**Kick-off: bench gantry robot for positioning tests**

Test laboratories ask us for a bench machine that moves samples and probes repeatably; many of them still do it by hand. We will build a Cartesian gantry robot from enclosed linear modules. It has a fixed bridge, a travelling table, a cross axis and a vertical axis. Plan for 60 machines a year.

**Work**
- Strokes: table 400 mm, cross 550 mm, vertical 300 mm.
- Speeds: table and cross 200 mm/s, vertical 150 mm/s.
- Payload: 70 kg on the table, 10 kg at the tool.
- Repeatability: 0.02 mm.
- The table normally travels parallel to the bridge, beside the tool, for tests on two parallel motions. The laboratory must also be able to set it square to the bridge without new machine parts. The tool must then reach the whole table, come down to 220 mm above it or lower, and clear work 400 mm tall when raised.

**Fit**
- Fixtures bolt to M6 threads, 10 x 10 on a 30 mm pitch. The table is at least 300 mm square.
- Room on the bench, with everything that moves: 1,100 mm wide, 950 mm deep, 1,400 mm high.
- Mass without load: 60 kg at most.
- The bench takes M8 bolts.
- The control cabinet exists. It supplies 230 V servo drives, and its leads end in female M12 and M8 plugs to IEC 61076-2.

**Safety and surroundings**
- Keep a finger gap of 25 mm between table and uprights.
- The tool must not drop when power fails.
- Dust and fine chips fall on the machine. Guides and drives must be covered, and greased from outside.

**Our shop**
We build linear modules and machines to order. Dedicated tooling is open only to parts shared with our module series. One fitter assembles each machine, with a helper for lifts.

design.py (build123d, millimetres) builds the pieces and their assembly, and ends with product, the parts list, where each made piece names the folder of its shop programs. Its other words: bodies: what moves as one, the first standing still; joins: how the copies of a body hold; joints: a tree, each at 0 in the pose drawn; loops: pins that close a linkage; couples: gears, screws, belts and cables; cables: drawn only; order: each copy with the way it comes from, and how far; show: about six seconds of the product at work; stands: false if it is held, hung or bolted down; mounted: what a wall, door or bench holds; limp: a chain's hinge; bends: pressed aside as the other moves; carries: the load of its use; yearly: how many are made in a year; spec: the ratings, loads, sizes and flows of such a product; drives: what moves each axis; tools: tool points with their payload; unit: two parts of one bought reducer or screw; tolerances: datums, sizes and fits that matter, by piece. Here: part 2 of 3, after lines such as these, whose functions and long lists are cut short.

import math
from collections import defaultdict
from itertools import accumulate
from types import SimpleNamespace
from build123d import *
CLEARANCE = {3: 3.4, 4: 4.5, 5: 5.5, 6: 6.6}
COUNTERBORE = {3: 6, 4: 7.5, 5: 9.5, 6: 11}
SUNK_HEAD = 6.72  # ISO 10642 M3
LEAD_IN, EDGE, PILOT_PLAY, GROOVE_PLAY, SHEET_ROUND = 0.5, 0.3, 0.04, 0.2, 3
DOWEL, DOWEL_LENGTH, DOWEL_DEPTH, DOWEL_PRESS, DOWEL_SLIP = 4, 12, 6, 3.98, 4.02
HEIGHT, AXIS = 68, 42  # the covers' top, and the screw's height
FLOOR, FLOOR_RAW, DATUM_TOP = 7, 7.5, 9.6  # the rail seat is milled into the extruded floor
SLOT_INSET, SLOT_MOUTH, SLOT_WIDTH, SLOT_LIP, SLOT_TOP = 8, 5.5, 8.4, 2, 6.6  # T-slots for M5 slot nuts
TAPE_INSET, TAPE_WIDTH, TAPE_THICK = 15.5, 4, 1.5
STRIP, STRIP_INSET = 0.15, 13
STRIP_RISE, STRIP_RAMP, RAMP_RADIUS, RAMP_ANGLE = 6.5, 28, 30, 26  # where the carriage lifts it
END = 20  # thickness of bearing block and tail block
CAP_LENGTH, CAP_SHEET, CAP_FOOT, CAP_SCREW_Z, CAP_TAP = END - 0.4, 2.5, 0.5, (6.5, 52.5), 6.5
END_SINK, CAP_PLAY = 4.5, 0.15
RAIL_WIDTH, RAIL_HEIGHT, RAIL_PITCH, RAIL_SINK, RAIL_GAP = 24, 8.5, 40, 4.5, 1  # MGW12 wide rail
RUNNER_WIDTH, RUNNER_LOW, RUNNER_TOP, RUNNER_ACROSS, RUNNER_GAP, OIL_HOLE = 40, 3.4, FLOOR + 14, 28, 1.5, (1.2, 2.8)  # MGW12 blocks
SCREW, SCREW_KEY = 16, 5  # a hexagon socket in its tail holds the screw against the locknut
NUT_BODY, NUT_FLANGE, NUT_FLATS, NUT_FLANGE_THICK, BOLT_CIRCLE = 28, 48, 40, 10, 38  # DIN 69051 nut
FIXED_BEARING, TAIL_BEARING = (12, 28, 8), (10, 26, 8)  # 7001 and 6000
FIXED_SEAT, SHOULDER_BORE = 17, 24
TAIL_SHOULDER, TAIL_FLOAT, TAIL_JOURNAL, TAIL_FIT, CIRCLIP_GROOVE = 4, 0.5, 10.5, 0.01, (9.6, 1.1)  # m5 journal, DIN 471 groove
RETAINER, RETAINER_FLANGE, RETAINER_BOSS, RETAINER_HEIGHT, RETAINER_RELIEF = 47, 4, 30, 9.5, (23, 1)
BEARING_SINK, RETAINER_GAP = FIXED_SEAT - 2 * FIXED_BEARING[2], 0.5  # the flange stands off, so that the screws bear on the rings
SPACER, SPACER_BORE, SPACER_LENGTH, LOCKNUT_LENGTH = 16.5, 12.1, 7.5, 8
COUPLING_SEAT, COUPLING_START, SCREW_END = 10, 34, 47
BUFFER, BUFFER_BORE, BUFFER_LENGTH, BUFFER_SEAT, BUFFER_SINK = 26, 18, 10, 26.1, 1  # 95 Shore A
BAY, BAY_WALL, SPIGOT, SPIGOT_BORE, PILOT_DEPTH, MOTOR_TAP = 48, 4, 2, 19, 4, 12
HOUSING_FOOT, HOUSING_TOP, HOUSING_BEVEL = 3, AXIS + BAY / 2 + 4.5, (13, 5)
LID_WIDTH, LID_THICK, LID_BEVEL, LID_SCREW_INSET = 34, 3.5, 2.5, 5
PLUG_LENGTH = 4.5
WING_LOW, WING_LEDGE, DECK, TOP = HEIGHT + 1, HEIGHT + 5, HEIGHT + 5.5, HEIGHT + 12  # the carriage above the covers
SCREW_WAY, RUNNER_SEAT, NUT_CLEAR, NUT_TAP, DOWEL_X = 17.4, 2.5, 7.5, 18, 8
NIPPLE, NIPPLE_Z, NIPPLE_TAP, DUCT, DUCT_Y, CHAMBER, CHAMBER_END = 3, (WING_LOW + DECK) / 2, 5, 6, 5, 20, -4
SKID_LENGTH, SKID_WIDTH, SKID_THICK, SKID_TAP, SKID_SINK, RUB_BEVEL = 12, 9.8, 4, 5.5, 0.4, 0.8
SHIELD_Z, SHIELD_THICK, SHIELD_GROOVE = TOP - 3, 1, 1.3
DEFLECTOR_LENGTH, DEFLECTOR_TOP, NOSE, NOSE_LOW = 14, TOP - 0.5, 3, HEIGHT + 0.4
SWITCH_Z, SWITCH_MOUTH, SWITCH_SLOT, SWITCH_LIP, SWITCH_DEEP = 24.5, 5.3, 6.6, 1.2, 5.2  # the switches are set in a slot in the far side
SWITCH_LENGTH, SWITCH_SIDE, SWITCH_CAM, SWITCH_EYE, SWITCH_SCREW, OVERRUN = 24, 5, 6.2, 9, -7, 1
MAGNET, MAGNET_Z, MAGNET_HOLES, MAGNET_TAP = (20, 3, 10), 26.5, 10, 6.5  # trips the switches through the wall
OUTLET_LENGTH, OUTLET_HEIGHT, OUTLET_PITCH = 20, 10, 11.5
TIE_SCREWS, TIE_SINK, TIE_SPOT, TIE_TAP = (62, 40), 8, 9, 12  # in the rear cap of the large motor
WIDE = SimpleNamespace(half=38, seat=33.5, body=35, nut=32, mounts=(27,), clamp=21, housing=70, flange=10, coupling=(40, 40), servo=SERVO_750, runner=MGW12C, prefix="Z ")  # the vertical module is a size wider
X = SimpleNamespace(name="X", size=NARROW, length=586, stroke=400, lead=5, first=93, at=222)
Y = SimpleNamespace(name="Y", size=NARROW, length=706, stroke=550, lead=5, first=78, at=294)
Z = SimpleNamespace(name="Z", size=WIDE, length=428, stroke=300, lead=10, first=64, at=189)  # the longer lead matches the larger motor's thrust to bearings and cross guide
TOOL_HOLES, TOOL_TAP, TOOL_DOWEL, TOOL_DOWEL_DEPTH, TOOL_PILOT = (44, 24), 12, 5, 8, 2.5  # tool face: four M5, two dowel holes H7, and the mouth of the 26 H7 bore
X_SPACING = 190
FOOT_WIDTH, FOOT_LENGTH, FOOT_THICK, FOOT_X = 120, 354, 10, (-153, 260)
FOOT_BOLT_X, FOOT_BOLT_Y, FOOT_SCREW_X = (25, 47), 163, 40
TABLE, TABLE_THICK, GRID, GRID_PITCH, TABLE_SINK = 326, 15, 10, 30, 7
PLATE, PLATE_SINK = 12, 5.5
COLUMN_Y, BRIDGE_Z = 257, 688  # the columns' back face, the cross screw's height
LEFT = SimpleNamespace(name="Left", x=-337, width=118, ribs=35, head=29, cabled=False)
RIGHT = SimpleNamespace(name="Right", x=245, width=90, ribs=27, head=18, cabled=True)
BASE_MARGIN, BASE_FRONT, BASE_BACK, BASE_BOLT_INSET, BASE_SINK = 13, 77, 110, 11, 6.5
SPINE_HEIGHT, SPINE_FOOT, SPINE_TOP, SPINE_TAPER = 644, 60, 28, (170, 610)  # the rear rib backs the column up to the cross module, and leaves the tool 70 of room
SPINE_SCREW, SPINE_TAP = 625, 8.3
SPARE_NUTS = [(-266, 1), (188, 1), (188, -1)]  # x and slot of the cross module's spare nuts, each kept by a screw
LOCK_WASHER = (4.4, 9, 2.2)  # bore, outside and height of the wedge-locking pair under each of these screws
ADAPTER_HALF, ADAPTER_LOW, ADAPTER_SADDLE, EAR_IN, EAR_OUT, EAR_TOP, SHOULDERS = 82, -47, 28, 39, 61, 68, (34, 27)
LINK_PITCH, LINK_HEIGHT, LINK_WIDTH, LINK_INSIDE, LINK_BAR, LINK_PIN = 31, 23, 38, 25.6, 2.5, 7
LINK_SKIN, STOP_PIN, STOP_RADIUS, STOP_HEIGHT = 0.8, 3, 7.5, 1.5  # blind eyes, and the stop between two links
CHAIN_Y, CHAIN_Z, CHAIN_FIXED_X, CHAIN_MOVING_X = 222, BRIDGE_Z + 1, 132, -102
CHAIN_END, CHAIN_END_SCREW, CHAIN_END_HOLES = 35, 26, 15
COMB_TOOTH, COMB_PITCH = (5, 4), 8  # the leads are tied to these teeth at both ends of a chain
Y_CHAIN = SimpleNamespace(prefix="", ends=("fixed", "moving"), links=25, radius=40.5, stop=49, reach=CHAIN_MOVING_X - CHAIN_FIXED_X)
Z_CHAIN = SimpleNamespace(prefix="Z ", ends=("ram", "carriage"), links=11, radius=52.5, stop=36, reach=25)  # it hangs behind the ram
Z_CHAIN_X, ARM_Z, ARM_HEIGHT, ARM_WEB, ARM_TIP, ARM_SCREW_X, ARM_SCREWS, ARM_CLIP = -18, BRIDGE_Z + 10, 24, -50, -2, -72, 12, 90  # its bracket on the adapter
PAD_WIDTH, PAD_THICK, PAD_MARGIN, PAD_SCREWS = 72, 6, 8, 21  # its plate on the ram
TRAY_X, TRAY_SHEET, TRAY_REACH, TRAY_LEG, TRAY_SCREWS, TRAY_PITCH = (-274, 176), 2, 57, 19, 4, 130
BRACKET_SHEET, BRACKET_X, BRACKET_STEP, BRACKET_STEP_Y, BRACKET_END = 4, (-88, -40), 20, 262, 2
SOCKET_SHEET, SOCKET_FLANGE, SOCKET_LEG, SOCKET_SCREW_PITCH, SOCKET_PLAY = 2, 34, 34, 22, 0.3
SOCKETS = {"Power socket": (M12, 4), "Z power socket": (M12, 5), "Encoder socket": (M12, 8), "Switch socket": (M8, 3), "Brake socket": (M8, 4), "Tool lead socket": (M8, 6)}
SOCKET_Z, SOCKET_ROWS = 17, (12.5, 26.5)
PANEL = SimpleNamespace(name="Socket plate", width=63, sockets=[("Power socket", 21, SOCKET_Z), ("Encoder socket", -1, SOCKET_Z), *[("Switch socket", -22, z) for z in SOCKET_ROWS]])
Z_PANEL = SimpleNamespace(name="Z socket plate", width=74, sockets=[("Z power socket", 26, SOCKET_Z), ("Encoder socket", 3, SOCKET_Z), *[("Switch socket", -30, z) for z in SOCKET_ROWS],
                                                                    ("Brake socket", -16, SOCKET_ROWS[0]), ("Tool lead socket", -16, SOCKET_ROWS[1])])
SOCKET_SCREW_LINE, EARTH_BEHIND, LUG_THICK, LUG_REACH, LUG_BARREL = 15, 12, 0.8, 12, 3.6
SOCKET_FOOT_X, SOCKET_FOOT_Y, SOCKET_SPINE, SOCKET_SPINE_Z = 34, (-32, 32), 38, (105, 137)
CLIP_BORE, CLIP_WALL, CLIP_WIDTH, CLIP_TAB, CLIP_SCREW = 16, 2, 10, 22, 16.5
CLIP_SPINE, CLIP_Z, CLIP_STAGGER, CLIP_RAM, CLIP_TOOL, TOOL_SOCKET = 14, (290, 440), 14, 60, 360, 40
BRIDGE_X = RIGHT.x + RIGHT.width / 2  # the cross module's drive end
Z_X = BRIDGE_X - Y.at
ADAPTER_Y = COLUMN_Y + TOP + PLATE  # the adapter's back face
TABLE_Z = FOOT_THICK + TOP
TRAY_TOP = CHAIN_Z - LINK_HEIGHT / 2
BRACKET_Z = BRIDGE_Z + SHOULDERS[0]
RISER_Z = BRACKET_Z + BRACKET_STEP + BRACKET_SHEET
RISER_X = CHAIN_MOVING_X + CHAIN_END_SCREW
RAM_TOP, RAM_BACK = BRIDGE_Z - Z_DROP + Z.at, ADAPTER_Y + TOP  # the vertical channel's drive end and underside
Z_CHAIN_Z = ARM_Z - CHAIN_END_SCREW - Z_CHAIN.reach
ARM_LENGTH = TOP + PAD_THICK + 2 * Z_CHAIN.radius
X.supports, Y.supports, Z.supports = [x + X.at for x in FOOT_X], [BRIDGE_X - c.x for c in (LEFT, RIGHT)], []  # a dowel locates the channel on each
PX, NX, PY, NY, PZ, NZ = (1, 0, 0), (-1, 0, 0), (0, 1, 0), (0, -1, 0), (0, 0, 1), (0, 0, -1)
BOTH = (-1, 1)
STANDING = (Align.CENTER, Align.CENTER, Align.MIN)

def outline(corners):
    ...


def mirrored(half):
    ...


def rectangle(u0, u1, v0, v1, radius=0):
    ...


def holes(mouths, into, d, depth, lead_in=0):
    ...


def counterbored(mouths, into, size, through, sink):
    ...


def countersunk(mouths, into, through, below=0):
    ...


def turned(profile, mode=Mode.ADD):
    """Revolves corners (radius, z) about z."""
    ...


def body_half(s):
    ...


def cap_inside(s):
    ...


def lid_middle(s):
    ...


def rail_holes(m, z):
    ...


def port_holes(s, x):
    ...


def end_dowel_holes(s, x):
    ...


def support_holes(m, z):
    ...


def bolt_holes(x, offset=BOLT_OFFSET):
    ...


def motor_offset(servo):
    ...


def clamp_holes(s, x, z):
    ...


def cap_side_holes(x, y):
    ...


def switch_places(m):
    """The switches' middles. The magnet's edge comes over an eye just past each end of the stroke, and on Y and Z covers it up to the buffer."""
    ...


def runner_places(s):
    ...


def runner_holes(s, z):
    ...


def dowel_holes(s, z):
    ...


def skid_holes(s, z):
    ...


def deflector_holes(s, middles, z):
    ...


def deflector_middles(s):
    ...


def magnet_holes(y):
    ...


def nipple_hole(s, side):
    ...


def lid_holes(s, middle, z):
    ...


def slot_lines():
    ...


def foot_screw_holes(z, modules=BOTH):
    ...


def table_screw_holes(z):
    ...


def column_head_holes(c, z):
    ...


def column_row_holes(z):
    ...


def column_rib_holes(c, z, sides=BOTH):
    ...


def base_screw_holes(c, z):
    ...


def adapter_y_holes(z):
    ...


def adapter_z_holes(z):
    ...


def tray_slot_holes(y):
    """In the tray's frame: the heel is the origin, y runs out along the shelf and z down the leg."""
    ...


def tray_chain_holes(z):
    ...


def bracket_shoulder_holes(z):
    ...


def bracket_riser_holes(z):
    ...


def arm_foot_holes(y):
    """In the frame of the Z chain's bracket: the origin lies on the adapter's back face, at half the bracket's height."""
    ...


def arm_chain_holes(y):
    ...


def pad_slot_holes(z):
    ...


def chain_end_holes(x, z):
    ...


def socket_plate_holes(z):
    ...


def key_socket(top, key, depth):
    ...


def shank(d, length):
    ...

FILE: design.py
def make_sunk_screw(length):
    with BuildPart() as screw:
        turned([*shank(3, length), (1.5, 1.5 - SUNK_HEAD / 2), (SUNK_HEAD / 2, 0), (0, 0)])
        key_socket(0, 2, 1.1)
    return screw.part


def make_hex_nut(d, flats, height):
    with BuildPart() as nut:
        with BuildSketch():
            RegularPolygon(flats / 2, 6, major_radius=False)
            Circle(d / 2, mode=Mode.SUBTRACT)
        extrude(amount=height)
    return nut.part


def make_locking_nut():
    """ISO 10511 M4."""
    with BuildPart() as nut:
        add(make_hex_nut(4, 7, 3.2))
        turned([(2, 3.2), (3.3, 3.2), (2.8, 5), (2, 5)])
    return nut.part


def make_lock_washer():
    """A wedge-locking pair, sold stuck together; it is the wide kind, which spans a slot."""
    bore, outside, height = LOCK_WASHER
    with BuildPart() as washer:
        Cylinder(outside / 2, height, align=STANDING)
        Hole(bore / 2)
    return washer.part


def make_slot_nut(d):
    """A sprung ball bears on the slot's roof, so that the nut stays where it is put."""
    with BuildPart() as nut:
        Box(16, 8, 3.5, align=STANDING)
        chamfer(nut.edges().filter_by(Axis.X).group_by(Axis.Z)[-1], 0.4)
        Hole(d / 2)
        with Locations((5.5, 0, SLOT_TOP - SLOT_LIP - 1.5)):
            Sphere(1.5)
    return nut.part


def make_set_screw(d, length):
    with BuildPart() as screw:
        turned([*shank(d, length), (d / 2, 0), (0, 0)])
        key_socket(0, d / 2, d / 2)
    return screw.part


def make_dowel():
    with BuildPart() as dowel:
        Cylinder(DOWEL / 2, DOWEL_LENGTH, align=STANDING)
        chamfer(dowel.edges().filter_by(GeomType.CIRCLE), 0.4)
    return dowel.part


def rail_section(play=0):
    w = RAIL_WIDTH / 2 + play
    return mirrored([(w, 0), (w, 4.2), (w - 1.2, 5.2), (w - 1.2, 6.2), (w, 7.2), (w, RAIL_HEIGHT + play)])


def make_rail(m):
    with BuildPart() as rail:
        with BuildSketch(Plane.YZ.offset(RAIL_GAP)):
            add(outline(rail_section()))
        extrude(amount=m.length - 2 * RAIL_GAP)
        counterbored(rail_holes(m, RAIL_HEIGHT), NZ, 4, RAIL_HEIGHT, RAIL_SINK)
    return rail.part


def runner_threads(kind):
    return [(a * kind.holes / 2, b * RUNNER_ACROSS / 2, RUNNER_TOP - FLOOR) for a in BOTH for b in BOTH]


def make_runner(kind):
    top = RUNNER_TOP - FLOOR
    with BuildPart() as runner:
        with BuildSketch(Plane.YZ):  # steel body
            add(outline(rectangle(-RUNNER_WIDTH / 2, RUNNER_WIDTH / 2, RUNNER_LOW, top, 0.5)))
        extrude(amount=kind.steel / 2, both=True)
        with BuildSketch(Plane.YZ):  # ball returns and wipers
            add(outline(rectangle(0.4 - RUNNER_WIDTH / 2, RUNNER_WIDTH / 2 - 0.4, RUNNER_LOW + 0.2, top - 0.5, 1)))
        extrude(amount=kind.length / 2, both=True)
        with BuildSketch(Plane.YZ):
            add(outline(rail_section(0.04)))
        extrude(amount=kind.length, both=True, mode=Mode.SUBTRACT)
        holes(runner_threads(kind), NZ, 3, 4.2)
        for side in BOTH:
            holes([(side * kind.length / 2, 0, top - OIL_HOLE[1])], (-side, 0, 0), OIL_HOLE[0], 4)
    return runner.part


def make_ball_screw(m):
    """Along z, with z = 0 at the channel's drive end; its ends come machined. The ball track isn't drawn."""
    r, fixed, tail, seat = SCREW / 2, FIXED_BEARING[0] / 2, (TAIL_BEARING[0] + TAIL_FIT) / 2, COUPLING_SEAT / 2
    shoulder = m.length + TAIL_SHOULDER + TAIL_FLOAT
    groove, tip, (root, width) = shoulder + TAIL_BEARING[2], shoulder + TAIL_JOURNAL, CIRCLIP_GROOVE
    with BuildPart() as screw:
        turned([(0, -SCREW_END), (seat - LEAD_IN, -SCREW_END), (seat, LEAD_IN - SCREW_END), (seat, 0.5 - COUPLING_START), (fixed - LEAD_IN, 0.5 - COUPLING_START), (fixed, 1 - COUPLING_START),
                (fixed, -BEARING_SINK), (r, -BEARING_SINK), (r, shoulder - 1), (r - 1, shoulder), (tail, shoulder), (tail, groove), (root / 2, groove),
                (root / 2, groove + width), (tail, groove + width), (tail, tip - LEAD_IN), (tail - LEAD_IN, tip), (0, tip)])
        key_socket(tip, SCREW_KEY, 6)
    return screw.part


def make_ball_nut(s):
    """z = 0 is the flange's seat. The port in its rim stays plugged: it takes grease at its inner end, which has no wiper."""
    body = (NUT_BODY - PILOT_PLAY) / 2
    with BuildPart() as nut:
        with BuildSketch():
            Circle(NUT_FLANGE / 2)
            Rectangle(NUT_FLANGE, NUT_FLATS, mode=Mode.INTERSECT)
            with PolarLocations(BOLT_CIRCLE / 2, 4, start_angle=45):
                Circle(CLEARANCE[5] / 2, mode=Mode.SUBTRACT)
            with PolarLocations(BOLT_CIRCLE / 2, 2):
                Circle(CLEARANCE[5] / 2, mode=Mode.SUBTRACT)
        extrude(amount=NUT_FLANGE_THICK)
        turned([(0, -s.nut), (body - LEAD_IN, -s.nut), (body, LEAD_IN - s.nut), (body, 0), (0, 0)])
        Hole(SCREW / 2 + 0.04)
    return nut.part


def make_nipple():
    with BuildPart() as nipple:
        turned([*shank(NIPPLE, 3.5), (NIPPLE / 2, 0), (0, 0)])
        with BuildSketch():
            RegularPolygon(2.5, 6, major_radius=False)
        extrude(amount=2)
        turned([(0, 0.8), (0.6, 0.8), (1.8, 2), (0, 2)], Mode.SUBTRACT)  # funnel for a needle nozzle
    return nipple.part


def make_ring(bearing, outer):
    """A bearing's inner ring, or its outer ring with balls and shields."""
    bore, outside, width = bearing
    parting = bore / 2 + 2.55
    with BuildPart() as ring:
        turned(rectangle(parting + 0.05, outside / 2, 0, width) if outer else rectangle(bore / 2, parting, 0, width))
        if outer:  # the shields lie below the ring's faces
            turned(rectangle(parting, outside / 2 - 2.2, -1, 0.4), Mode.SUBTRACT)
            turned(rectangle(parting, outside / 2 - 2.2, width - 0.4, width + 1), Mode.SUBTRACT)
    return ring.part


def make_locknut():
    with BuildPart() as nut:
        with BuildSketch():
            Circle(11.5)
            Rectangle(19, 19, mode=Mode.INTERSECT)
            Circle(FIXED_BEARING[0] / 2, mode=Mode.SUBTRACT)
        extrude(amount=LOCKNUT_LENGTH)
    return nut.part


def make_circlip():
    with BuildPart() as clip:
        with BuildSketch():
            with Locations((0, -0.3)):
                Circle(6.4)
            with GridLocations(4, 0, 2, 1), Locations((0, 6.3)):
                Circle(1.7)
                Circle(0.7, mode=Mode.SUBTRACT)
            Circle(CIRCLIP_GROOVE[0] / 2, mode=Mode.SUBTRACT)
            with Locations((0, 6)):
                Rectangle(1, 6, mode=Mode.SUBTRACT)
        extrude(amount=1)
    return clip.part


def make_plug():
    r = TAIL_BEARING[1] / 2 + 0.35  # its rubber rim is squeezed in the bore
    with BuildPart() as plug:
        turned([(0, 0), (0, -1.5), (r - 1.5, -1.5), (r - 1.5, -PLUG_LENGTH), (r - LEAD_IN, -PLUG_LENGTH), (r, LEAD_IN - PLUG_LENGTH), (r, 0)])
    return plug.part


def coupling_screws(s):
    """Where the clamp screws' heads bear; they point to -y."""
    outside, length = s.coupling
    return [((outside + s.servo.shaft) / 4 - 1, 4, z) for z in (-6.5, 8 - length)]


def make_coupling(s):
    """Two slit hubs and a disc pack; the screw's side is z = 0."""
    (outside, length), hub = s.coupling, 13
    r, middle = outside / 2, -length / 2
    with BuildPart() as coupling:
        turned([(COUPLING_SEAT / 2, 0), (r, 0), (r, -hub), (r - 4, -hub), (r - 4, middle + 1), (r - 0.5, middle + 1), (r - 0.5, middle - 1), (r - 4, middle - 1),
                (r - 4, hub - length), (r, hub - length), (r, -length), (s.servo.shaft / 2, -length), (s.servo.shaft / 2, hub - length),
                (s.servo.shaft / 2 + 1, hub - length), (s.servo.shaft / 2 + 1, -hub), (COUPLING_SEAT / 2, -hub)])
        with Locations((r / 2, 0, -hub / 2), (r / 2, 0, hub / 2 - length)):
            Box(r + 1, 1.2, hub, mode=Mode.SUBTRACT)
        holes(coupling_screws(s), PY, COUNTERBORE[4], r)
        holes(coupling_screws(s), NY, CLEARANCE[4], 4)
        holes(coupling_screws(s), NY, 4, outside)
    return coupling.part


def motor_section(servo, inset=0):
    """Square, with bevelled and fluted corners that leave room for the flange's screws."""
    w, flute = servo.side / 2 - inset, motor_offset(servo) - servo.screw - 0.5
    corner = [(w, flute - 4.5, 1), (w - 4.5, flute, 0.5), (flute, flute, 4), (flute, w - 4.5, 0.5), (flute - 4.5, w, 1)]
    return mirrored([*[(u, -v, r) for u, v, r in reversed(corner)], *corner])


def make_stator(servo):
    """The mounting face is z = 0."""
    offset, shaft, room = motor_offset(servo), servo.shaft / 2 + 0.55, 0.27 * servo.side
    with BuildPart() as stator:
        with BuildSketch():
            RectangleRounded(servo.side, servo.side, 4)
            with GridLocations(2 * offset, 2 * offset, 2, 2):
                Circle(CLEARANCE[servo.screw] / 2, mode=Mode.SUBTRACT)
        extrude(amount=-servo.flange)
        with BuildSketch():
            add(outline(motor_section(servo, 0.5)))
        extrude(amount=-servo.case)
        pilot = (servo.pilot - PILOT_PLAY) / 2
        turned([(0, 0), (pilot, 0), (pilot, 3 - LEAD_IN), (pilot - LEAD_IN, 3), (0, 3)])
        turned([(0, 3), (shaft, 3), (shaft, -12), (room, -12), (room, 10 - servo.case), (5.05, 10 - servo.case), (5.05, -servo.case), (0, -servo.case)], Mode.SUBTRACT)
    return stator.part


def make_rotor(servo):
    """Shaft, magnets, brake disc and encoder disc."""
    r, core, back = servo.shaft / 2, 0.27 * servo.side - 0.5, -servo.case - servo.brake
    disc = [(5, -servo.case - 6), (24, -servo.case - 6), (24, -servo.case - 9), (5, -servo.case - 9)] if servo.brake else []
    with BuildPart() as rotor:
        turned([(0, servo.shaft_length), (r - LEAD_IN, servo.shaft_length), (r, servo.shaft_length - LEAD_IN), (r, 3), (r + 0.5, 3), (r + 0.5, -12.05), (core, -12.05),
                (core, 10.05 - servo.case), (5, 10.05 - servo.case), *disc, (5, back - 6), (13, back - 6), (13, back - 7), (0, back - 7)])
    return rotor.part


def make_brake(servo):
    with BuildPart() as brake:
        with BuildSketch():
            add(outline(motor_section(servo)))
        extrude(amount=-servo.brake)
        chamfer(brake.edges().group_by(Axis.Z)[-1], 0.4)
        turned([(0, 0), (6, 0), (6, -5.8), (25, -5.8), (25, -9.2), (6, -9.2), (6, -servo.brake), (0, -servo.brake)], Mode.SUBTRACT)
    return brake.part


def tie_screws(servo):
    return [(a * TIE_SCREWS[0] / 2, b * TIE_SCREWS[1] / 2, TIE_SINK - servo.cap) for a in BOTH for b in BOTH]


def make_encoder(servo):
    """The rear cap, with the encoder's board over the disc."""
    with BuildPart() as encoder:
        with BuildSketch():
            add(outline(motor_section(servo)))
        extrude(amount=-servo.cap)
        w, (inset, height) = servo.side / 2, servo.crown
        for plane in (Plane.XZ, Plane.YZ):
            with BuildSketch(plane):
                add(outline(mirrored([(w - inset, -servo.cap), (w + 0.5, height - servo.cap), (w + 0.5, -1), (w - 0.5, 0)])))
            extrude(amount=servo.side, both=True, mode=Mode.INTERSECT)
        turned([(0, 0), (16, 0), (16, -9), (0, -9)], Mode.SUBTRACT)
        if servo.brake:
            holes(tie_screws(servo), NZ, TIE_SPOT, TIE_SINK)
            holes(tie_screws(servo), PZ, 4, TIE_TAP)
        else:  # sunk screw heads
            with Locations((0, 0, -servo.cap)), GridLocations(w, w, 2, 2):
                Cylinder(3, 4, mode=Mode.SUBTRACT)
                with Locations((0, 0, 0.4)):
                    Cylinder(2.5, 1.6, align=STANDING)
    return encoder.part


def outlet_stubs(servo):
    return [((k - (servo.leads - 1) / 2) * OUTLET_PITCH, OUTLET_LENGTH / 2 + 4, OUTLET_HEIGHT / 2) for k in range(servo.leads)]


def make_outlet(servo):
    """The motor's keyed plugs: power, brake and encoder leads leave toward +y."""
    with BuildPart() as outlet:
        Box(servo.leads * OUTLET_PITCH, OUTLET_LENGTH, OUTLET_HEIGHT, align=STANDING)
        chamfer(outlet.edges().group_by(Axis.Z)[-1], 1.5)
        with Locations(*[Plane(stub, z_dir=NY) for stub in outlet_stubs(servo)]):
            Cylinder(4.2, 6, align=STANDING)
    return outlet.part


def make_switch():
    """Its face is y = 0, its eye at x = SWITCH_EYE; its lead leaves the other end. It drops into the slot, and its screw turns a cam under the lips and jams it there."""
    with BuildPart() as switch:
        Box(SWITCH_LENGTH, SWITCH_SIDE, SWITCH_SIDE, align=(Align.CENTER, Align.MAX, Align.CENTER))
        with Locations((SWITCH_SCREW, -SWITCH_LIP, 0)):
            Box(SWITCH_SIDE, 2, SWITCH_CAM, align=(Align.CENTER, Align.MAX, Align.CENTER))
        holes([(SWITCH_SCREW, 0, 0)], NY, 3, SWITCH_SIDE)
    return switch.part


def make_magnet():
    """Its back is y = 0."""
    with BuildPart() as magnet:
        with Locations((0, 0, MAGNET_Z)):
            Box(*MAGNET, align=(Align.CENTER, Align.MIN, Align.CENTER))
        countersunk(magnet_holes(MAGNET[1]), NY, MAGNET[1])
    return magnet.part


def make_tape(m):
    with BuildPart() as tape:
        Box(m.length - 2, TAPE_WIDTH, TAPE_THICK, align=STANDING)
    return tape.part


def chain_cheeks(corners, inside, outside, mode=Mode.ADD):
    for side in BOTH:
        extrude(Plane.XZ.offset(side * inside) * outline(corners), amount=outside - inside, dir=(0, -side, 0), mode=mode)


def chain_pins_at(x):
    with Locations(*[Plane((x, side * LINK_INSIDE / 2, 0), z_dir=(0, side, 0)) for side in BOTH]):
        Cylinder(LINK_PIN / 2, (LINK_WIDTH - LINK_INSIDE) / 2 - LINK_SKIN - 0.2, align=STANDING)
    with Locations(*[Plane((x, side * LINK_INSIDE / 2, -STOP_RADIUS), z_dir=(0, side, 0)) for side in BOTH]):
        Cylinder(STOP_PIN / 2, (LINK_WIDTH - LINK_INSIDE) / 4 + STOP_HEIGHT, align=STANDING)


def chain_eyes(chain):
    """The lugs of the link before run in curved pockets, so that the chain bends one way only."""
    holes([(0, LINK_SKIN - LINK_WIDTH / 2, 0)], PY, LINK_PIN + 0.2, LINK_WIDTH - 2 * LINK_SKIN)
    with BuildSketch(Plane.XZ) as pocket:
        SlotArc(Edge.make_circle(STOP_RADIUS, start_angle=270 - chain.stop, end_angle=270), STOP_PIN + 0.1)
    extrude(pocket.sketch, amount=(LINK_WIDTH + LINK_INSIDE) / 4 + STOP_HEIGHT + 0.2, both=True, mode=Mode.SUBTRACT)
    chain_cheeks(rectangle(6, 8, -4, 4), LINK_WIDTH / 2 - 2, LINK_WIDTH / 2, Mode.SUBTRACT)


def tie_comb(x, z):
    with Locations(*[(x, k * COMB_PITCH, z) for k in (-1, 0, 1)]):
        Box(*COMB_TOOTH, LINK_BAR)


def make_link(chain):
    """Eyes at x = 0, pins one pitch on; +z is the inside of the bend. The outer bar snaps open, so that leads are laid in with their plugs on."""
    h, split, p = LINK_HEIGHT / 2, (LINK_WIDTH + LINK_INSIDE) / 4, LINK_PITCH
    with BuildPart() as link:
        chain_cheeks([(-h, -h, h), (p - 5.1, -h), (p - 5.1, 0), (p - 7, 0), (p - 7, h), (-h, h, h)], split + 0.1, LINK_WIDTH / 2)
        holes([(p, -LINK_WIDTH / 2, 0)], PY, LINK_HEIGHT + 0.6, LINK_WIDTH)
        chain_cheeks([(h + 0.5, -h), (p + h, -h, h), (p + h, h, h), (h + 0.5, h)], LINK_INSIDE / 2, split - 0.1)
        chain_cheeks(rectangle(h + 0.5, p - h - 0.5, -h, h), LINK_INSIDE / 2, LINK_WIDTH / 2)
        with Locations(*[(h + 7, 0, side * (h - LINK_BAR / 2)) for side in BOTH]):
            Box(13, LINK_INSIDE, LINK_BAR)
        chain_pins_at(p)
        chain_eyes(chain)
    return link.part


def make_fixed_end():
    """Its pins are the origin; it reaches toward -x, with its floor on the outside of the bend."""
    h, split = LINK_HEIGHT / 2, (LINK_WIDTH + LINK_INSIDE) / 4
    slope = [(-CHAIN_END, -h), (-h - 0.5, -h), (-h - 0.5, h - 2), (-CHAIN_END, -1)]
    with BuildPart() as end:
        chain_cheeks([(-h - 1, -h), (h, -h, h), (h, h, h), (-5, h), (-h - 1, h - 2.3)], LINK_INSIDE / 2, split - 0.1)
        chain_cheeks(slope, LINK_INSIDE / 2, LINK_WIDTH / 2)
        with Locations((-(CHAIN_END + 6) / 2, 0, LINK_BAR / 2 - h)):
            Box(CHAIN_END - 6, LINK_INSIDE, LINK_BAR)
        chain_pins_at(0)
        tie_comb(-CHAIN_END - COMB_TOOTH[0] / 2, LINK_BAR / 2 - h)
        holes(chain_end_holes(-CHAIN_END_SCREW, -h), PZ, CLEARANCE[4], LINK_BAR)
    return end.part


def make_moving_end(chain):
    """Its eyes are the origin; it reaches toward +x, with its floor on the inside of the bend."""
    h, split = LINK_HEIGHT / 2, (LINK_WIDTH + LINK_INSIDE) / 4
    with BuildPart() as end:
        chain_cheeks([(-h, -h, h), (8, -h), (CHAIN_END, 2), (CHAIN_END, h), (-h, h, h)], split + 0.1, LINK_WIDTH / 2)
        chain_cheeks([(h + 0.5, 2 - h), (CHAIN_END, 2), (CHAIN_END, h), (h + 0.5, h)], LINK_INSIDE / 2, split + 0.1)
        with Locations(((CHAIN_END + h + 0.5) / 2, 0, h - LINK_BAR / 2)):
            Box(CHAIN_END - h - 0.5, LINK_INSIDE, LINK_BAR)
        chain_eyes(chain)
        tie_comb(CHAIN_END + COMB_TOOTH[0] / 2, h - LINK_BAR / 2)
        holes(chain_end_holes(CHAIN_END_SCREW, h), NZ, CLEARANCE[4], LINK_BAR)
    return end.part


def make_socket(size, pins):
    """IEC 61076-2 panel inlet, with pins and a key in its shroud; the cabinet's live lead has the female half.
    It goes through the plate from behind with its lead on: the flange bears at z = 0, the lead enters at -z."""
    r, floor = size.d / 2, size.front - 0.6 * size.d
    with BuildPart() as socket:
        turned([(0, -size.hood), (r - 1, -size.hood), (r, -3), (size.flange / 2, -3), (size.flange / 2, 0), (r, 0), (r, size.front - EDGE), (r - EDGE, size.front),
                (0.72 * r, size.front), (0.72 * r, floor), (0, floor)])
        with Locations((0, 0, floor)):
            with PolarLocations(0.43 * r, pins):
                Cylinder(0.08 * r, r, align=STANDING)
            with Locations((0, 0.72 * r)):
                Box(0.2 * r, 0.3 * r, r, align=STANDING)
    return socket.part


def make_tool_socket():
    """IEC 61076-2 M12 coupling on the tool lead; it is live, so it is female. Its mouth points to +z."""
    r, half = CLIP_BORE / 2, TOOL_SOCKET / 2
    with BuildPart() as socket:
        turned([(0, -half), (3.5, -half), (r, 10 - half), (r, half - 1), (r - 1, half), (6, half), (6, half - 8), (4.2, half - 8), (4.2, half - 1), (0, half - 1)])
        with Locations((0, 0, half - 1)):
            with PolarLocations(2.6, 8):
                Cylinder(0.45, 8, mode=Mode.SUBTRACT)
            with Locations((0, 4.2)):
                Box(1.4, 1.6, 11, mode=Mode.SUBTRACT)
    return socket.part


def make_earth_lug():
    """Its ring is the origin; its barrel points to +y."""
    with BuildPart() as lug:
        with BuildSketch():
            Circle(4)
            add(outline(rectangle(-LUG_BARREL / 2 + 0.3, LUG_BARREL / 2 - 0.3, 0, LUG_REACH - 4)))
            Circle(2.15, mode=Mode.SUBTRACT)
        extrude(amount=LUG_THICK)
        with Locations(Plane((0, LUG_REACH, LUG_BARREL / 2 + 0.1), z_dir=NY)):
            Cylinder(LUG_BARREL / 2, 6, align=STANDING)
    return lug.part


def make_clip():
    """P-clip, which wraps round the leads: it lies on z = 0, with its screw at the origin and its eye along y."""
    r = CLIP_BORE / 2 + CLIP_WALL
    with BuildPart() as clip:
        with BuildSketch(Plane.XZ):
            with Locations((CLIP_SCREW, r)):
                Circle(r)
                Circle(CLIP_BORE / 2, mode=Mode.SUBTRACT)
            add(outline(rectangle(CLIP_SCREW - CLIP_TAB, CLIP_SCREW, 0, CLIP_WALL - 0.1)))
        extrude(amount=CLIP_WIDTH / 2, both=True)
        holes([(0, 0, 0)], PZ, CLEARANCE[4], CLIP_WALL)
    return clip.part


# ================================================================ where each copy goes, what it moves with, and how it gets there
places, bodies, joins = defaultdict(list), defaultdict(list, frame=[]), []


def put(piece, place, body):
    places[piece].append(place)
    copy = f"{piece}-{len(places[piece])}"
    bodies[body].append(copy)
    return copy


def facing(point, out, x_dir=None):
    return Plane(origin=point, x_dir=x_dir, z_dir=out).location


def point_in(frame, point):
    return list((frame * Pos(*point)).position)


def way_in(frame, way):
    return [round(a - b, 6) for a, b in zip(point_in(frame, way), frame.position)]


class Bench:
    """Steps of assembly, stated in the frame of the piece that is being built up."""

    def __init__(self, frame, body):
        self.frame, self.body, self.steps = frame, body, []

    def step(self, copies, way=None, travel=0):
        self.steps.append({"put": copies, **({"from": way_in(self.frame, way), "travel": travel} if way else {})})
        return copies

    def fit(self, piece, place, way=None, travel=0, body=None):
        return self.step([put(piece, self.frame * place, body or self.body)], way, travel)[0]

    def screws(self, piece, points, out, travel=30, body=None):
        return self.step([put(piece, self.frame * facing(point, out), body or self.body) for point in points], out, travel)

    def bring(self, name, other, way=None, travel=0):
        self.steps.append({"group": name, "steps": other.steps})
        self.step([f"@{name}"], way, travel)


def titled(s, name):
    return (s.prefix + name) if s.prefix else name.capitalize()

def build_module(m, frame, label, case, slider, slot_nuts, outlet_way):
    """case and slider: the bodies of channel and carriage; slot_nuts: (x, y, thread) under the channel; outlet_way: where the motor's leads point."""
    s, servo, length, rotor = m.size, m.size.servo, m.length, f"{label} rotor"
    bench = Bench(frame, case)

    def coaxial(x):
        return facing((x, 0, AXIS), PX, PY)

    # channel, guide and switches
    channel = bench.fit(f"{m.name} channel", Pos())
    for x, y, d in sorted(slot_nuts):
        bench.fit(f"Slot nut M{d}", Pos(x, y, SLOT_LIP), PX, length)
    for x in switch_places(m):
        bench.fit("Limit switch", Pos(x, s.half, SWITCH_Z), PX, length)
        bench.screws("Switch screw", [(x + SWITCH_SCREW, s.half + SWITCH_SIDE - SWITCH_DEEP, SWITCH_Z)], PY, 15)
    for points, out in ((end_dowel_holes(s, DOWEL_DEPTH), NX), (end_dowel_holes(s, length - DOWEL_DEPTH), PX), (support_holes(m, DOWEL_DEPTH), NZ)):
        if points:
            joins.extend([dowel, channel, "press"] for dowel in bench.screws("Dowel", points, out, 15))
    bench.fit(f"{m.name} rail", Pos(0, 0, FLOOR), PZ, 70)
    bench.screws("Cap screw M4x10", rail_holes(m, FLOOR + RAIL_HEIGHT - RAIL_SINK), PZ, 70)
    for x in runner_places(s):
        bench.fit(titled(s, "runner"), Pos(m.at + x, 0, FLOOR), PX, length, slider)

    # carriage
    carriage = Bench(frame * Pos(m.at, 0, 0), slider)
    deck = carriage.fit(titled(s, "carriage"), Pos())
    if label != "rear X":  # pressed into the bare carriage, so that the runners' balls take none of the force
        joins.extend([dowel, deck, "press"] for dowel in carriage.screws("Dowel", dowel_holes(s, TOP - DOWEL_DEPTH), PZ, 15))
    carriage.fit("Switch magnet", Pos(0, body_half(s), 0), PY, 20)
    carriage.screws("Sunk screw M3x8", magnet_holes(body_half(s) + MAGNET[1]), PY)
    for side in BOTH:
        carriage.screws("Grease nipple", nipple_hole(s, side), (0, side, 0), 10)
    lifters = [deck, *[carriage.fit("Strip skid", Pos(*place), PZ, 20) for place in skid_holes(s, HEIGHT + STRIP_RISE - SKID_THICK)]]
    lifters += carriage.screws("Sunk screw M3x8", skid_holes(s, HEIGHT + STRIP_RISE - SKID_SINK), PZ)
    bench.bring(f"{label} carriage", carriage, PX, length)
    carriage.steps = bench.steps
    carriage.screws("Button screw M3x6", runner_holes(s, RUNNER_TOP + RUNNER_SEAT), PZ, 70)

    # ball screw; the nut's screws are only run in
    screw, nut = put(f"{m.name} ball screw", frame * coaxial(0), rotor), put(f"{m.name} ball nut", frame * coaxial(m.at + s.body), slider)
    bench.step([screw, nut], PX, length + 60)
    carriage.screws("Button screw M5x25", bolt_holes(s.body + NUT_FLANGE_THICK), PX)

    # side covers with their magnetic tapes
    for side, place in zip(BOTH, (Pos(length, -s.half, 0) * Rot(0, 0, 180), Pos(0, s.half, 0))):
        cover = Bench(frame * place, case)
        joins.append([cover.fit(f"{m.name} side cover", Pos()), cover.fit(f"{m.name} magnetic tape", Pos(length / 2, -TAPE_INSET, HEIGHT - TAPE_THICK), PZ, 10), "glue"])
        bench.bring(f"{label} {'near' if side < 0 else 'far'} cover", cover, PX, length + 30)

    # fixed bearing and coupling housing
    head = Bench(frame, case)
    head.fit(titled(s, "bearing block"), Pos())
    for k in range(2):
        place = frame * coaxial(k * FIXED_BEARING[2] - FIXED_SEAT)
        head.step([put("Fixed bearing outer", place, case), put("Fixed bearing inner", place, rotor)], PX, 25)
    retainer = head.fit("Retainer", coaxial(RETAINER_GAP), PX, 15)
    head.screws("Cap screw M4x12", bolt_holes(RETAINER_GAP + RETAINER_FLANGE), PX)
    joins.append([retainer, head.fit("Buffer", coaxial(RETAINER_GAP + RETAINER_HEIGHT - BUFFER_SINK), PX, 15), "glue"])
    bench.bring(f"{label} head", head, NX, 80)
    bench.screws("Cap screw M4x25", port_holes(s, END_SINK - END), NX)
    bench.fit(titled(s, "coupling housing"), Pos(-END, 0, 0), NX, 40)
    bench.screws("Cap screw M4x12", bolt_holes(-END - BAY_WALL), NX, 80)
    bench.fit("Spacer", coaxial(-FIXED_SEAT - SPACER_LENGTH), NX, 80, rotor)
    bench.fit("Locknut", coaxial(-FIXED_SEAT - SPACER_LENGTH - LOCKNUT_LENGTH), NX, 80, rotor)

    # The module is stood on its coupling housing, with the carriage at the fixed bearing. The nut centres itself there, and its screws are tightened through the open tail.
    # floating bearing; its block is tightened with the carriage run up to it
    tail = Bench(frame, case)
    block = tail.fit(titled(s, "tail block"), Pos(length, 0, 0))
    joins.append([block, tail.fit("Buffer", coaxial(length + BUFFER_SINK - BUFFER_LENGTH), NX, 15), "glue"])
    bench.bring(f"{label} tail", tail, PX, 40)
    bench.screws("Cap screw M4x25", port_holes(s, length + END - END_SINK), PX)
    shoulder = length + TAIL_SHOULDER + TAIL_FLOAT
    _, inner = bench.step([put("Tail bearing outer", frame * coaxial(shoulder), case), put("Tail bearing inner", frame * coaxial(shoulder), rotor)], PX, 25)
    joins.append([inner, screw, "press"])
    joins.append([bench.fit("Circlip", coaxial(shoulder + TAIL_BEARING[2]), PX, 15, rotor), screw, "snap"])

    # tail plug, coupling and motor
    face = -END - s.housing
    joins.append([bench.fit("Tail plug", coaxial(length + END - (TOOL_PILOT if s is WIDE else 0)), PX, 15), block, "press"])
    turned_to_window = coaxial(-COUPLING_START) * Rot(0, 0, 26)
    coupling = bench.fit(titled(s, "coupling"), turned_to_window, NX, 70, rotor)
    stator, shaft = put(titled(s, "motor stator"), frame * coaxial(face), case), put(titled(s, "motor rotor"), frame * coaxial(face), rotor)
    cap = coaxial(face - servo.case - servo.brake)
    motor = [stator, shaft, put(titled(s, "motor encoder"), frame * cap, case)]
    if servo.brake:
        motor.append(put("Z motor brake", frame * coaxial(face - servo.case), case))
    out = -1 if servo.brake else 1
    outlet = frame * facing((face - servo.outlet, 0, AXIS + out * (servo.side / 2 - 0.5)), (0, 0, out), Vector(outlet_way).cross(Vector(0, 0, out)))
    bench.step([*motor, put(titled(s, "motor outlet"), outlet, case)], NX, 50)
    if servo.brake:
        bench.screws("Cap screw M4x10", [point_in(cap, p) for p in tie_screws(servo)], NX)
    bench.screws("Cap screw M6x20" if servo.screw == 6 else "Cap screw M5x16", bolt_holes(face - servo.flange, motor_offset(servo)), NX)
    clamps = Bench(frame * turned_to_window, rotor)
    clamps.screws("Cap screw M4x12", coupling_screws(s), PY, 40)
    bench.steps += clamps.steps
    joins.extend([[coupling, screw, "clamp"], [coupling, shaft, "clamp"]])
    bench.fit(titled(s, "coupling lid"), Pos(lid_middle(s) - END, 0, HOUSING_TOP), PZ, 15)
    bench.screws("Lid screw", lid_holes(s, lid_middle(s) - END, HOUSING_TOP + LID_THICK), PZ)

    # sealing strip and what holds it
    strip = bench.fit(f"{m.name} strip", Pos(0, 0, HEIGHT), PZ, 25)
    carriage.fit(titled(s, "strip shield"), Pos(0, 0, SHIELD_Z), PX, 2 * s.seat + 20)
    lifters += [carriage.fit(titled(s, "deflector"), Pos(x, 0, 0) * Rot(0, 0, turn), PZ, 20) for x, turn in zip(deflector_middles(s), (180, 0))]
    carriage.screws("Sunk screw M3x10", deflector_holes(s, deflector_middles(s), DEFLECTOR_TOP), PZ)
    for x in (-END / 2, length + END / 2):
        bench.fit(titled(s, "end cap"), Pos(x, 0, 0), PZ, 80)
        bench.screws("Sunk screw M3x8", clamp_holes(s, x, HEIGHT + STRIP + CAP_SHEET), PZ)
        for side in BOTH:
            bench.screws("Sunk screw M3x8", cap_side_holes(x, side * (cap_inside(s) + CAP_SHEET)), (0, side, 0))
    return SimpleNamespace(kind=m, frame=frame, bench=bench, case=case, rotor=rotor, screw=screw, nut=nut, motor=[stator, shaft], outlet=outlet,
                           strip=strip, lifters=lifters, tail=block)


def fit_sockets(bench, place, panel):
    """One plate for each module, with an inlet for each of its leads."""
    plate = Bench(bench.frame * place * Pos(0, -SOCKET_SCREW_LINE, 0), "frame")
    *screws, (x, y, z) = socket_plate_holes(SOCKET_SHEET)
    plate.steps = bench.steps
    plate.fit(panel.name, Pos(), PZ, 20)
    plate.fit("Earth lug", Pos(x, y, z), PZ, 20)
    plate.screws("Button screw M4x8", [*screws, (x, y, z + LUG_THICK)], PZ)
    for piece, x, z in panel.sockets:
        plate.fit(piece, facing((x, SOCKET_SHEET, z), NY, PX), PY, 30)
        plate.fit(SOCKETS[piece][0].name, facing((x, 0, z), NY, PX), NY, 20)
    return SimpleNamespace(frame=plate.frame, panel=panel)


def fit_clip(bench, place, screw="Button screw M4x8", holds=None):
    """Gives the middle of its eye. holds: a piece that the clip grips, with its mouth toward the clip's -y."""
    clip, eye = Bench(bench.frame * place, bench.body), (CLIP_SCREW, 0, CLIP_BORE / 2 + CLIP_WALL)
    clip.steps = bench.steps
    band = clip.fit("Cable clip", Pos(), PZ, 20)
    if holds:
        joins.append([band, clip.fit(holds, facing(eye, NY), NY, 40), "clamp"])
    clip.screws(screw, [(0, 0, CLIP_WALL - 0.1)], PZ)
    return point_in(clip.frame, eye)


def chain_pins(chain, shift=0):
    """(x, z) of a chain's pins, from the first, when the end with eyes has moved by shift: two straight runs and a half circle."""
    def on_track(run, level):
        turn = min(max((run - level) / chain.radius, 0), math.pi)
        return (max(run - level - math.pi * chain.radius, 0) - min(run, level) - chain.radius * math.sin(turn), chain.radius * (1 - math.cos(turn)))

    level = (chain.links * LINK_PITCH - math.pi * chain.radius - chain.reach - shift) / 2
    for _ in range(5):
        pins, run = [on_track(0, level)], 0
        for _ in range(chain.links):
            run += LINK_PITCH
            for _ in range(4):
                run += LINK_PITCH - math.dist(on_track(run, level), pins[-1])
            pins.append(on_track(run, level))
        level += (pins[-1][0] - chain.reach - shift) / 2
    return pins


def chain_bends(chain, shift=0):
    """The angle at each link's eyes."""
    pins = chain_pins(chain, shift)
    slopes = [0, *[math.degrees(math.atan2(abs(b[1] - a[1]), a[0] - b[0])) for a, b in zip(pins, pins[1:])]]
    return [b - a for a, b in zip(slopes, slopes[1:])]


def fit_chain(bench, chain, frame, root, tip):
    """frame: at the first pin, with z toward the other run; root and tip: the bodies of the end with pins and the end with eyes."""
    pins, axis = [Vector(point_in(frame, (x, 0, z))) for x, z in chain_pins(chain)], Vector(way_in(frame, PY))
    links = [f"{chain.prefix}link {k + 1}" for k in range(chain.links)]
    first, last = frame * Rot(0, 0, 180), facing(pins[-1], way_in(frame, NZ), way_in(frame, PX))
    copies = [put(titled(chain, f"chain {chain.ends[0]} end"), first, root),
              *[put(titled(chain, "chain link"), facing(a, axis.cross(b - a), b - a), link) for link, a, b in zip(links, pins, pins[1:])],
              put(titled(chain, f"chain {chain.ends[1]} end"), last, tip)]
    bench.steps += [{"put": [copy], "in_place": "opened"} for copy in copies]  # the cheeks spring open over the pins
    floor = LINK_HEIGHT / 2 - LINK_BAR
    return SimpleNamespace(kind=chain, pins=pins, axis=axis, links=links, root=root, tip=tip, rest=chain_bends(chain),
                           root_screws=[point_in(first, p) for p in chain_end_holes(-CHAIN_END_SCREW, -floor)], tip_screws=[point_in(last, p) for p in chain_end_holes(CHAIN_END_SCREW, floor)])


# the table unit
shop = Bench(Pos(), "frame")
table_unit = Bench(Pos(), "frame")
x_nuts = [(x + X.at + side * FOOT_SCREW_X, y, 5) for x in FOOT_X for side in BOTH for y in slot_lines()]
x_modules = [build_module(X, Pos(-X.at, side * X_SPACING / 2, FOOT_THICK), f"{label} X", "frame", "table", x_nuts, (0, -side, 0)) for label, side in (("front", -1), ("rear", 1))]
table_unit.bring("front X module", x_modules[0].bench)
feet = []
for x in FOOT_X:
    feet.append(table_unit.fit("Foot", Pos(x, 0, 0), NZ, 20))
    table_unit.screws("Cap screw M5x10", [point_in(Pos(x, 0, 0), p) for p in foot_screw_holes(PLATE_SINK, [-1])], NZ)
table_unit.bring("rear X module", x_modules[1].bench, PZ, 100)
table_unit.screws("Cap screw M5x10", [point_in(Pos(x, 0, 0), p) for x in FOOT_X for p in foot_screw_holes(PLATE_SINK, [1])], NZ)
x_sockets = [fit_sockets(table_unit, Pos(FOOT_X[0] + SOCKET_FOOT_X, y, FOOT_THICK) * Rot(0, 0, 90), PANEL) for y in SOCKET_FOOT_Y]
table = table_unit.fit("Table", Pos(0, 0, TABLE_Z), PZ, 30, "table")
table_unit.screws("Cap screw M5x16", table_screw_holes(TABLE_Z + TABLE_THICK - TABLE_SINK), PZ, body="table")


# the columns
def build_column(c):
    bench = Bench(facing((c.x, COLUMN_Y, PLATE), NY, PX), "frame")
    bench.fit(f"{c.name} column", Pos())
    for side in BOTH:
        bench.fit("Front rib", facing((side * c.ribs + PLATE / 2, 0, PLATE), NX, PZ), PZ, 20)
        bench.screws("Cap screw M5x16", column_rib_holes(c, PLATE_SINK, [side]), NZ)
    spine = facing((-PLATE / 2, 0, 0), PX, NZ)
    bench.fit("Rear rib", spine, NZ, 20)
    bench.screws("Cap screw M5x16", column_row_holes(PLATE - PLATE_SINK), PZ)
    bench.screws("Cap screw M5x35", [(0, SPINE_SCREW, -SPINE_TOP)], NZ, 45)
    floor = Bench(Pos(c.x, COLUMN_Y, 0), "frame")
    floor.steps = bench.steps
    base = floor.fit(f"{c.name} base", Pos(), NZ, 20)
    floor.screws("Cap screw M6x16", base_screw_holes(c, BASE_SINK), NZ)
    column = SimpleNamespace(bench=bench, base=base, sockets=[], clips=[])
    if c.cabled:
        rib = Bench(bench.frame * spine, "frame")
        rib.steps = bench.steps
        for k, (z, out, panel) in enumerate(((PLATE, 1, PANEL), (0, -1, Z_PANEL))):  # the outer side serves Y, the inner side Z
            column.sockets.append(fit_sockets(rib, facing((SOCKET_SPINE, SOCKET_SPINE_Z[k], z), (0, 0, out), (out, 0, 0)), panel))
            column.clips.append([fit_clip(rib, facing((CLIP_SPINE + CLIP_SCREW, y + k * CLIP_STAGGER, z), (0, 0, out), NX)) for y in CLIP_Z])
    return column


left, right = build_column(LEFT), build_column(RIGHT)

# the bridge
y_frame = facing((BRIDGE_X, COLUMN_Y, BRIDGE_Z), PY, NX)
tray_frame = facing((sum(TRAY_X) / 2, COLUMN_Y, TRAY_TOP), NZ, PX)
y_nuts = [(BRIDGE_X - c.x - side * c.head, y, 5) for c in (LEFT, RIGHT) for side in BOTH for y in slot_lines()]
y_nuts += [(BRIDGE_X - point_in(tray_frame, p)[0], slot_lines()[0], 5) for p in tray_slot_holes(0)]
spares = [(BRIDGE_X - x, side * slot_lines()[1], 0) for x, side in SPARE_NUTS]
y_module = build_module(Y, y_frame, "Y", "frame", "cross carriage", y_nuts + [(x, y, 4) for x, y, _ in spares], PX)
y_module.bench.screws("Lock washer M4", spares, NZ, 10)
y_module.bench.screws("Button screw M4x8", [(x, y, -LOCK_WASHER[2]) for x, y, _ in spares], NZ)
shop.bring("table unit", table_unit)
shop.bring("left column", left.bench, PZ, 100)
shop.bring("right column", right.bench, PZ, 100)
shop.bring("Y module", y_module.bench, PY, 120)
shop.screws("Cap screw M5x12", [point_in(column.bench.frame, p) for c, column in ((LEFT, left), (RIGHT, right)) for p in column_head_holes(c, PLATE - PLATE_SINK)], NY)

# the vertical module, with the adapter on its carriage
z_frame = facing((Z_X, RAM_BACK, RAM_TOP), NY, NZ)
z_slot, pad_at = WIDE.half - SLOT_INSET, RAM_TOP - Z_CHAIN_Z - CHAIN_END_SCREW
z_nuts = [(CLIP_RAM, -z_slot, 4), (CLIP_TOOL, z_slot, 4), *[(pad_at - PAD_SCREWS, side * z_slot, 4) for side in BOTH]]
z_module = build_module(Z, z_frame, "Z", "ram", "cross carriage", z_nuts, PX)
ram_clip = fit_clip(z_module.bench, facing((CLIP_RAM, -z_slot, 0), NZ, PY))
tool_clip = fit_clip(z_module.bench, facing((CLIP_TOOL, z_slot, 0), NZ, NY), holds="Tool socket")
pad = Bench(z_frame * facing((pad_at, 0, 0), NZ, NY), "ram")
pad.steps = z_module.bench.steps
pad.fit("Z chain plate", Pos(), PZ, 20)
pad.screws("Button screw M4x12", pad_slot_holes(PAD_THICK), PZ)
adapter = Bench(facing((Z_X, ADAPTER_Y, BRIDGE_Z), NY, PX), "cross carriage")
adapter.steps = z_module.bench.steps
adapter.fit("Adapter", Pos(), PZ, 30)
adapter.screws("Cap screw M5x16", adapter_z_holes(PLATE - PLATE_SINK), PZ)
shop.bring("Z module", adapter, PY, 60)
shop.screws("Cap screw M5x16", [point_in(adapter.frame, p) for p in adapter_y_holes(PLATE_SINK)], PY, body="cross carriage")

# tray, brackets and drag chains
shop.fit("Chain tray", tray_frame, NY, 30)
shop.screws("Button screw M5x8", [point_in(tray_frame, p) for p in tray_slot_holes(TRAY_SHEET)], NY)
bracket = Bench(Pos(Z_X, ADAPTER_Y, BRACKET_Z), "cross carriage")
bracket.fit("Chain bracket", Pos())
bracket.fit("Chain riser", Pos(RISER_X - Z_X, CHAIN_Y - ADAPTER_Y, RISER_Z - BRACKET_Z), PZ, 20)
bracket.screws("Cap screw M4x10", bracket_riser_holes(BRACKET_STEP), NZ)
shop.bring("chain bracket", bracket, NX, 60)
shop.screws("Cap screw M4x10", [point_in(bracket.frame, p) for p in bracket_shoulder_holes(BRACKET_SHEET)], PZ, body="cross carriage")

arm = Bench(Pos(Z_X, ADAPTER_Y, ARM_Z), "cross carriage")
arm.steps = shop.steps
arm.fit("Z chain bracket", Pos(), PY, 30)
arm.screws("Cap screw M4x12", arm_foot_holes(BRACKET_SHEET), PY)
arm_clip = fit_clip(arm, facing((ARM_WEB - BRACKET_SHEET, ARM_CLIP, 0), NX, PZ), "Button screw M4x12")
arm.screws("Locking nut M4", [(ARM_WEB, ARM_CLIP, 0)], PX, 10)

y_chain = fit_chain(shop, Y_CHAIN, Pos(CHAIN_FIXED_X, CHAIN_Y, CHAIN_Z), "frame", "cross carriage")
shop.screws("Button screw M4x12", y_chain.root_screws, PZ)
shop.screws("Locking nut M4", [point_in(tray_frame, p) for p in tray_chain_holes(TRAY_SHEET)], NZ)
shop.screws("Button screw M4x8", y_chain.tip_screws, PZ, body="cross carriage")
z_chain = fit_chain(shop, Z_CHAIN, facing((Z_X + Z_CHAIN_X, RAM_BACK + PAD_THICK + LINK_HEIGHT / 2, Z_CHAIN_Z), PY, PZ), "ram", "cross carriage")
shop.screws("Button screw M4x8", z_chain.root_screws, PY, body="ram")
shop.screws("Button screw M4x12", z_chain.tip_screws, PY, body="cross carriage")
arm.screws("Locking nut M4", arm_chain_holes(ARM_LENGTH - BRACKET_SHEET), NY, 15)

modules, chains = [*x_modules, y_module, z_module], [y_chain, z_chain]


# ================================================================ wiring
EARTH_LEAD, BUNDLE_RADIUS = 2.5, 24  # the radius is for leads that lie still: whatever moves lies in a chain
POWER, ENCODER, NEAR_SWITCH, FAR_SWITCH, BRAKE, TOOL = range(6)  # in the order of a plate's sockets
LEADS = [(6.5, -3.5, 0), (5.5, 3, 0), (2.5, 4.9, 4.2), (2.5, 4.6, -4.2), (4, 0.3, -4.7), (4.5, 0.3, 4.9)]  # diameter, and place in the bundle


def bundle(body, corners, side):
    """Stations (body, point, heading, side) along corners that are rounded to the bundle's bend radius."""
    points, side = [Vector(corner) for corner in corners], Vector(side)
    headings = [(b - a).normalized() for a, b in zip(points, points[1:])]
    stations = [(body, points[0], headings[0], side)]
    for point, before, after in zip(points[1:], headings, headings[1:]):
        turn = before.get_angle(after)
        if turn < 1:
            stations.append((body, point, after, side))
            continue
        axis = Axis((0, 0, 0), before.cross(after))
        inward = axis.direction.cross(before) * BUNDLE_RADIUS
        centre = point - before * BUNDLE_RADIUS * math.tan(math.radians(turn / 2)) + inward
        stations += [(body, centre - inward.rotate(axis, a), before.rotate(axis, a), side.rotate(axis, a)) for a in (0, turn / 2, turn)]
        side = side.rotate(axis, turn)
    return [*stations, (body, points[-1], headings[-1], side)]


def twisted(stations, side):
    """The bundle twists evenly along its length, so that it ends with that side."""
    runs = [0, *accumulate((b[1] - a[1]).length for a, b in zip(stations, stations[1:]))]
    twist = stations[-1][3].get_signed_angle(side, stations[-1][2]) / runs[-1]
    return [(body, point, heading, own.rotate(Axis((0, 0, 0), heading), twist * run)) for (body, point, heading, own), run in zip(stations, runs)]


def backward(stations):
    return [(body, point, -heading, side) for body, point, heading, side in reversed(stations)]


def lane(stations, k):
    return [[body, list(point + side * LEADS[k][1] + heading.cross(side) * LEADS[k][2]), list(heading)] for body, point, heading, side in stations]


def passing(body, frame, point, heading):
    return [body, point_in(frame, point), way_in(frame, Vector(heading).normalized())]


def through(chain):
    """Stations in the middles of a chain's links, from the end with pins on."""
    return [(link, (a + b) / 2, (b - a).normalized(), chain.axis) for link, a, b in zip(chain.links, chain.pins, chain.pins[1:])]


def switch_lead(unit, k, onward):
    """The near switch's lead climbs out of the slot; the far one's runs along the slot, and hops over the near switch. They go on side by side, by the points of onward."""
    w, (near, far) = unit.kind.size.half, [x - SWITCH_LENGTH / 2 for x in switch_places(unit.kind)]
    inside, apart = w - SWITCH_SIDE / 2, 1.5 if k == FAR_SWITCH else -1.5
    if k == FAR_SWITCH:
        run = [(far, inside, SWITCH_Z), (near + SWITCH_LENGTH + 22, inside, SWITCH_Z), (near + SWITCH_LENGTH + 2, w + 2, SWITCH_Z), (near, w + 2, SWITCH_Z), (near - 22, w + 2, SWITCH_Z + 3)]
    else:
        run = [(near, inside, SWITCH_Z), (near - 22, w + 2, SWITCH_Z)]
    return [passing(unit.case, unit.frame, *station) for station in [*[(point, NX) for point in run], *onward(w, apart)]]


def harness(unit, stations, plate, onward, meets, tool=()):
    """A module's leads and its earth wire. The switch leads join the bundle at the station meets; tool: the way of the tool lead."""
    servo, sockets = unit.kind.size.servo, plate.panel.sockets
    hoods = [passing("frame", plate.frame, (x, SOCKET_SHEET + SOCKETS[piece][0].hood, z), NY) for piece, x, z in sockets]
    stubs = sorted((passing(unit.case, unit.outlet, stub, PY) for stub in outlet_stubs(servo)), key=lambda stub: stations[0][3].dot(Vector(stub[1])))
    ways = {k: [stub, *lane(stations, k)] for k, stub in zip((POWER, BRAKE, ENCODER) if servo.brake else (POWER, ENCODER), stubs)}
    ways |= {k: [*switch_lead(unit, k, onward), *lane(stations[meets:], k)] for k in (NEAR_SWITCH, FAR_SWITCH)} | ({TOOL: tool} if tool else {})
    (x, y, z), (_, across, high) = socket_plate_holes(SOCKET_SHEET + LUG_BARREL / 2)[-1], sockets[POWER]
    earth = [((x, y + LUG_REACH, z), PY), (((x + across) / 2, y + LUG_REACH + 9, (z + high) / 2), (across - x, 0, high - z)), ((across, y + LUG_REACH, high), NY)]
    return [*[{"d": LEADS[k][0], "finish": "black rubber", "through": [*way, hoods[k]]} for k, way in ways.items()],
            {"d": EARTH_LEAD, "finish": "#7fa82a plastic", "through": [*[passing("frame", plate.frame, *station) for station in earth], hoods[POWER]]}]


def stub_middle(unit, ahead):
    return point_in(unit.outlet, (0, outlet_stubs(unit.kind.size.servo)[0][1] + ahead, OUTLET_HEIGHT / 2))


def x_harness(unit, plate):
    """The leads run between the two modules; the rear module's switch leads pass under its bearing block."""
    x, y, z = stub_middle(unit, 18)
    between, low = y - math.copysign(BUNDLE_RADIUS + 1, y), FOOT_THICK + SOCKET_Z
    stations = bundle("frame", [(x, y, z), (x, between, z), (x, between, low), (x + 90, between, low)], PX)

    def beside(w, apart):
        return [((24 - apart, w + 13, SWITCH_Z + 3 * apart - 3), PY), ((35, w + 24, SWITCH_Z + 4 * apart - 4), PX)]

    def under(w, apart):
        x = -END / 2 - apart
        return [((x, w + 4, 3), NZ), ((x, w - 4, -5), NY), ((x, -w - 5, -5), NY), ((x + 14, -w - 45, 8 + apart), (1, -1, 0.4))]

    return harness(unit, stations, plate, beside if y < 0 else under, len(stations))


def down_the_column(k):
    lower, upper = right.clips[k]
    return [(*upper[:2], 545), upper, lower, (*lower[:2], lower[2] - 30)]


def y_harness():
    x, y, z = stub_middle(y_module, 30)
    stations = bundle("frame", [(x, y + 7, z), (BRIDGE_X + 55, y + 7, z), (BRIDGE_X + 30, y + 7, z - 46), (RIGHT.x + 22, COLUMN_Y + 26, z - 52), *down_the_column(0)], PZ)

    def over(w, apart):
        x = -END - 9 + apart
        return [((-END / 2, w + 3, SWITCH_Z + 3 + apart), NX), ((x, w + 3, SWITCH_Z + 22), PZ), ((x, w + 2, HEIGHT), (0, -0.2, 1)), ((x, w - 20, TOP + 3), NY)]

    return harness(y_module, stations, right.sockets[0], over, 5)


def z_harness():
    """Down the ram's back, through the Z chain, over the adapter's shoulder, through the cross chain, under the bridge, and down behind the column."""
    (ram_x, back, ram_z), (chain_x, chain_y, chain_z), (clip_x, clip_y, clip_z) = ram_clip, z_chain.pins[0], arm_clip
    outlet_z, mouth = stub_middle(z_module, 35)[2], chain_z + CHAIN_END
    ram = bundle("ram", [(Z_X, back, outlet_z), (Z_X, back, outlet_z - 25), *[(ram_x, back, ram_z + rise) for rise in (85, 20, -30)], (chain_x, chain_y, mouth + 50), (chain_x, chain_y, mouth)], z_chain.axis)
    (_, out_y, out_z), (in_x, _, in_z) = z_chain.pins[-1], y_chain.pins[-1]
    turn_x, shoulder_x, shoulder_z = in_x + CHAIN_END + BUNDLE_RADIUS, Z_X - EAR_OUT - 11, BRACKET_Z + 18
    carriage = bundle("cross carriage", [(chain_x, out_y, out_z + CHAIN_END_SCREW), (chain_x, out_y, clip_z + 36), (clip_x, clip_y + 35, clip_z), (clip_x, clip_y - 25, clip_z), (shoulder_x, ADAPTER_Y + 18, shoulder_z),
                                         (shoulder_x, ADAPTER_Y - 34, shoulder_z), (turn_x, COLUMN_Y + 8, in_z), (turn_x, CHAIN_Y, in_z), (in_x + CHAIN_END_SCREW, CHAIN_Y, in_z)], z_chain.axis)
    beside, under = RIGHT.x - RIGHT.width / 2 - 9, CHAIN_Z - 2 * BUNDLE_RADIUS - 1
    column = bundle("frame", [(CHAIN_FIXED_X + CHAIN_END_SCREW, CHAIN_Y, CHAIN_Z), (beside, CHAIN_Y, CHAIN_Z), (beside, CHAIN_Y, under), (beside, COLUMN_Y + 22, under), *down_the_column(1)], y_chain.axis)
    shared = [ram[-1], *through(z_chain), *twisted(carriage, y_chain.axis), *backward(through(y_chain)), *column]

    def behind(w, apart):
        x = -4 - apart
        return [((x, w + 4, 10), NZ), ((x, w + 4, 2), NZ), ((x, w - 5, -7), NY), ((14, 2 + apart, -10 - 3 * apart), (1, -0.6, 0))]

    (tool_x, _, tool_z), crest = tool_clip, mouth + 16
    turn = [((tool_x, back, tool_z + TOOL_SOCKET / 2), PZ), ((tool_x, back, crest), PZ), (((tool_x + chain_x) / 2, back - 1, crest + (tool_x - chain_x) / 2), NX), ((chain_x, back, crest), NZ)]
    tool = [*[passing("ram", Pos(), *station) for station in turn], *lane(shared, TOOL)]
    return harness(z_module, ram[:-1] + shared, right.sockets[1], behind, 7, tool)
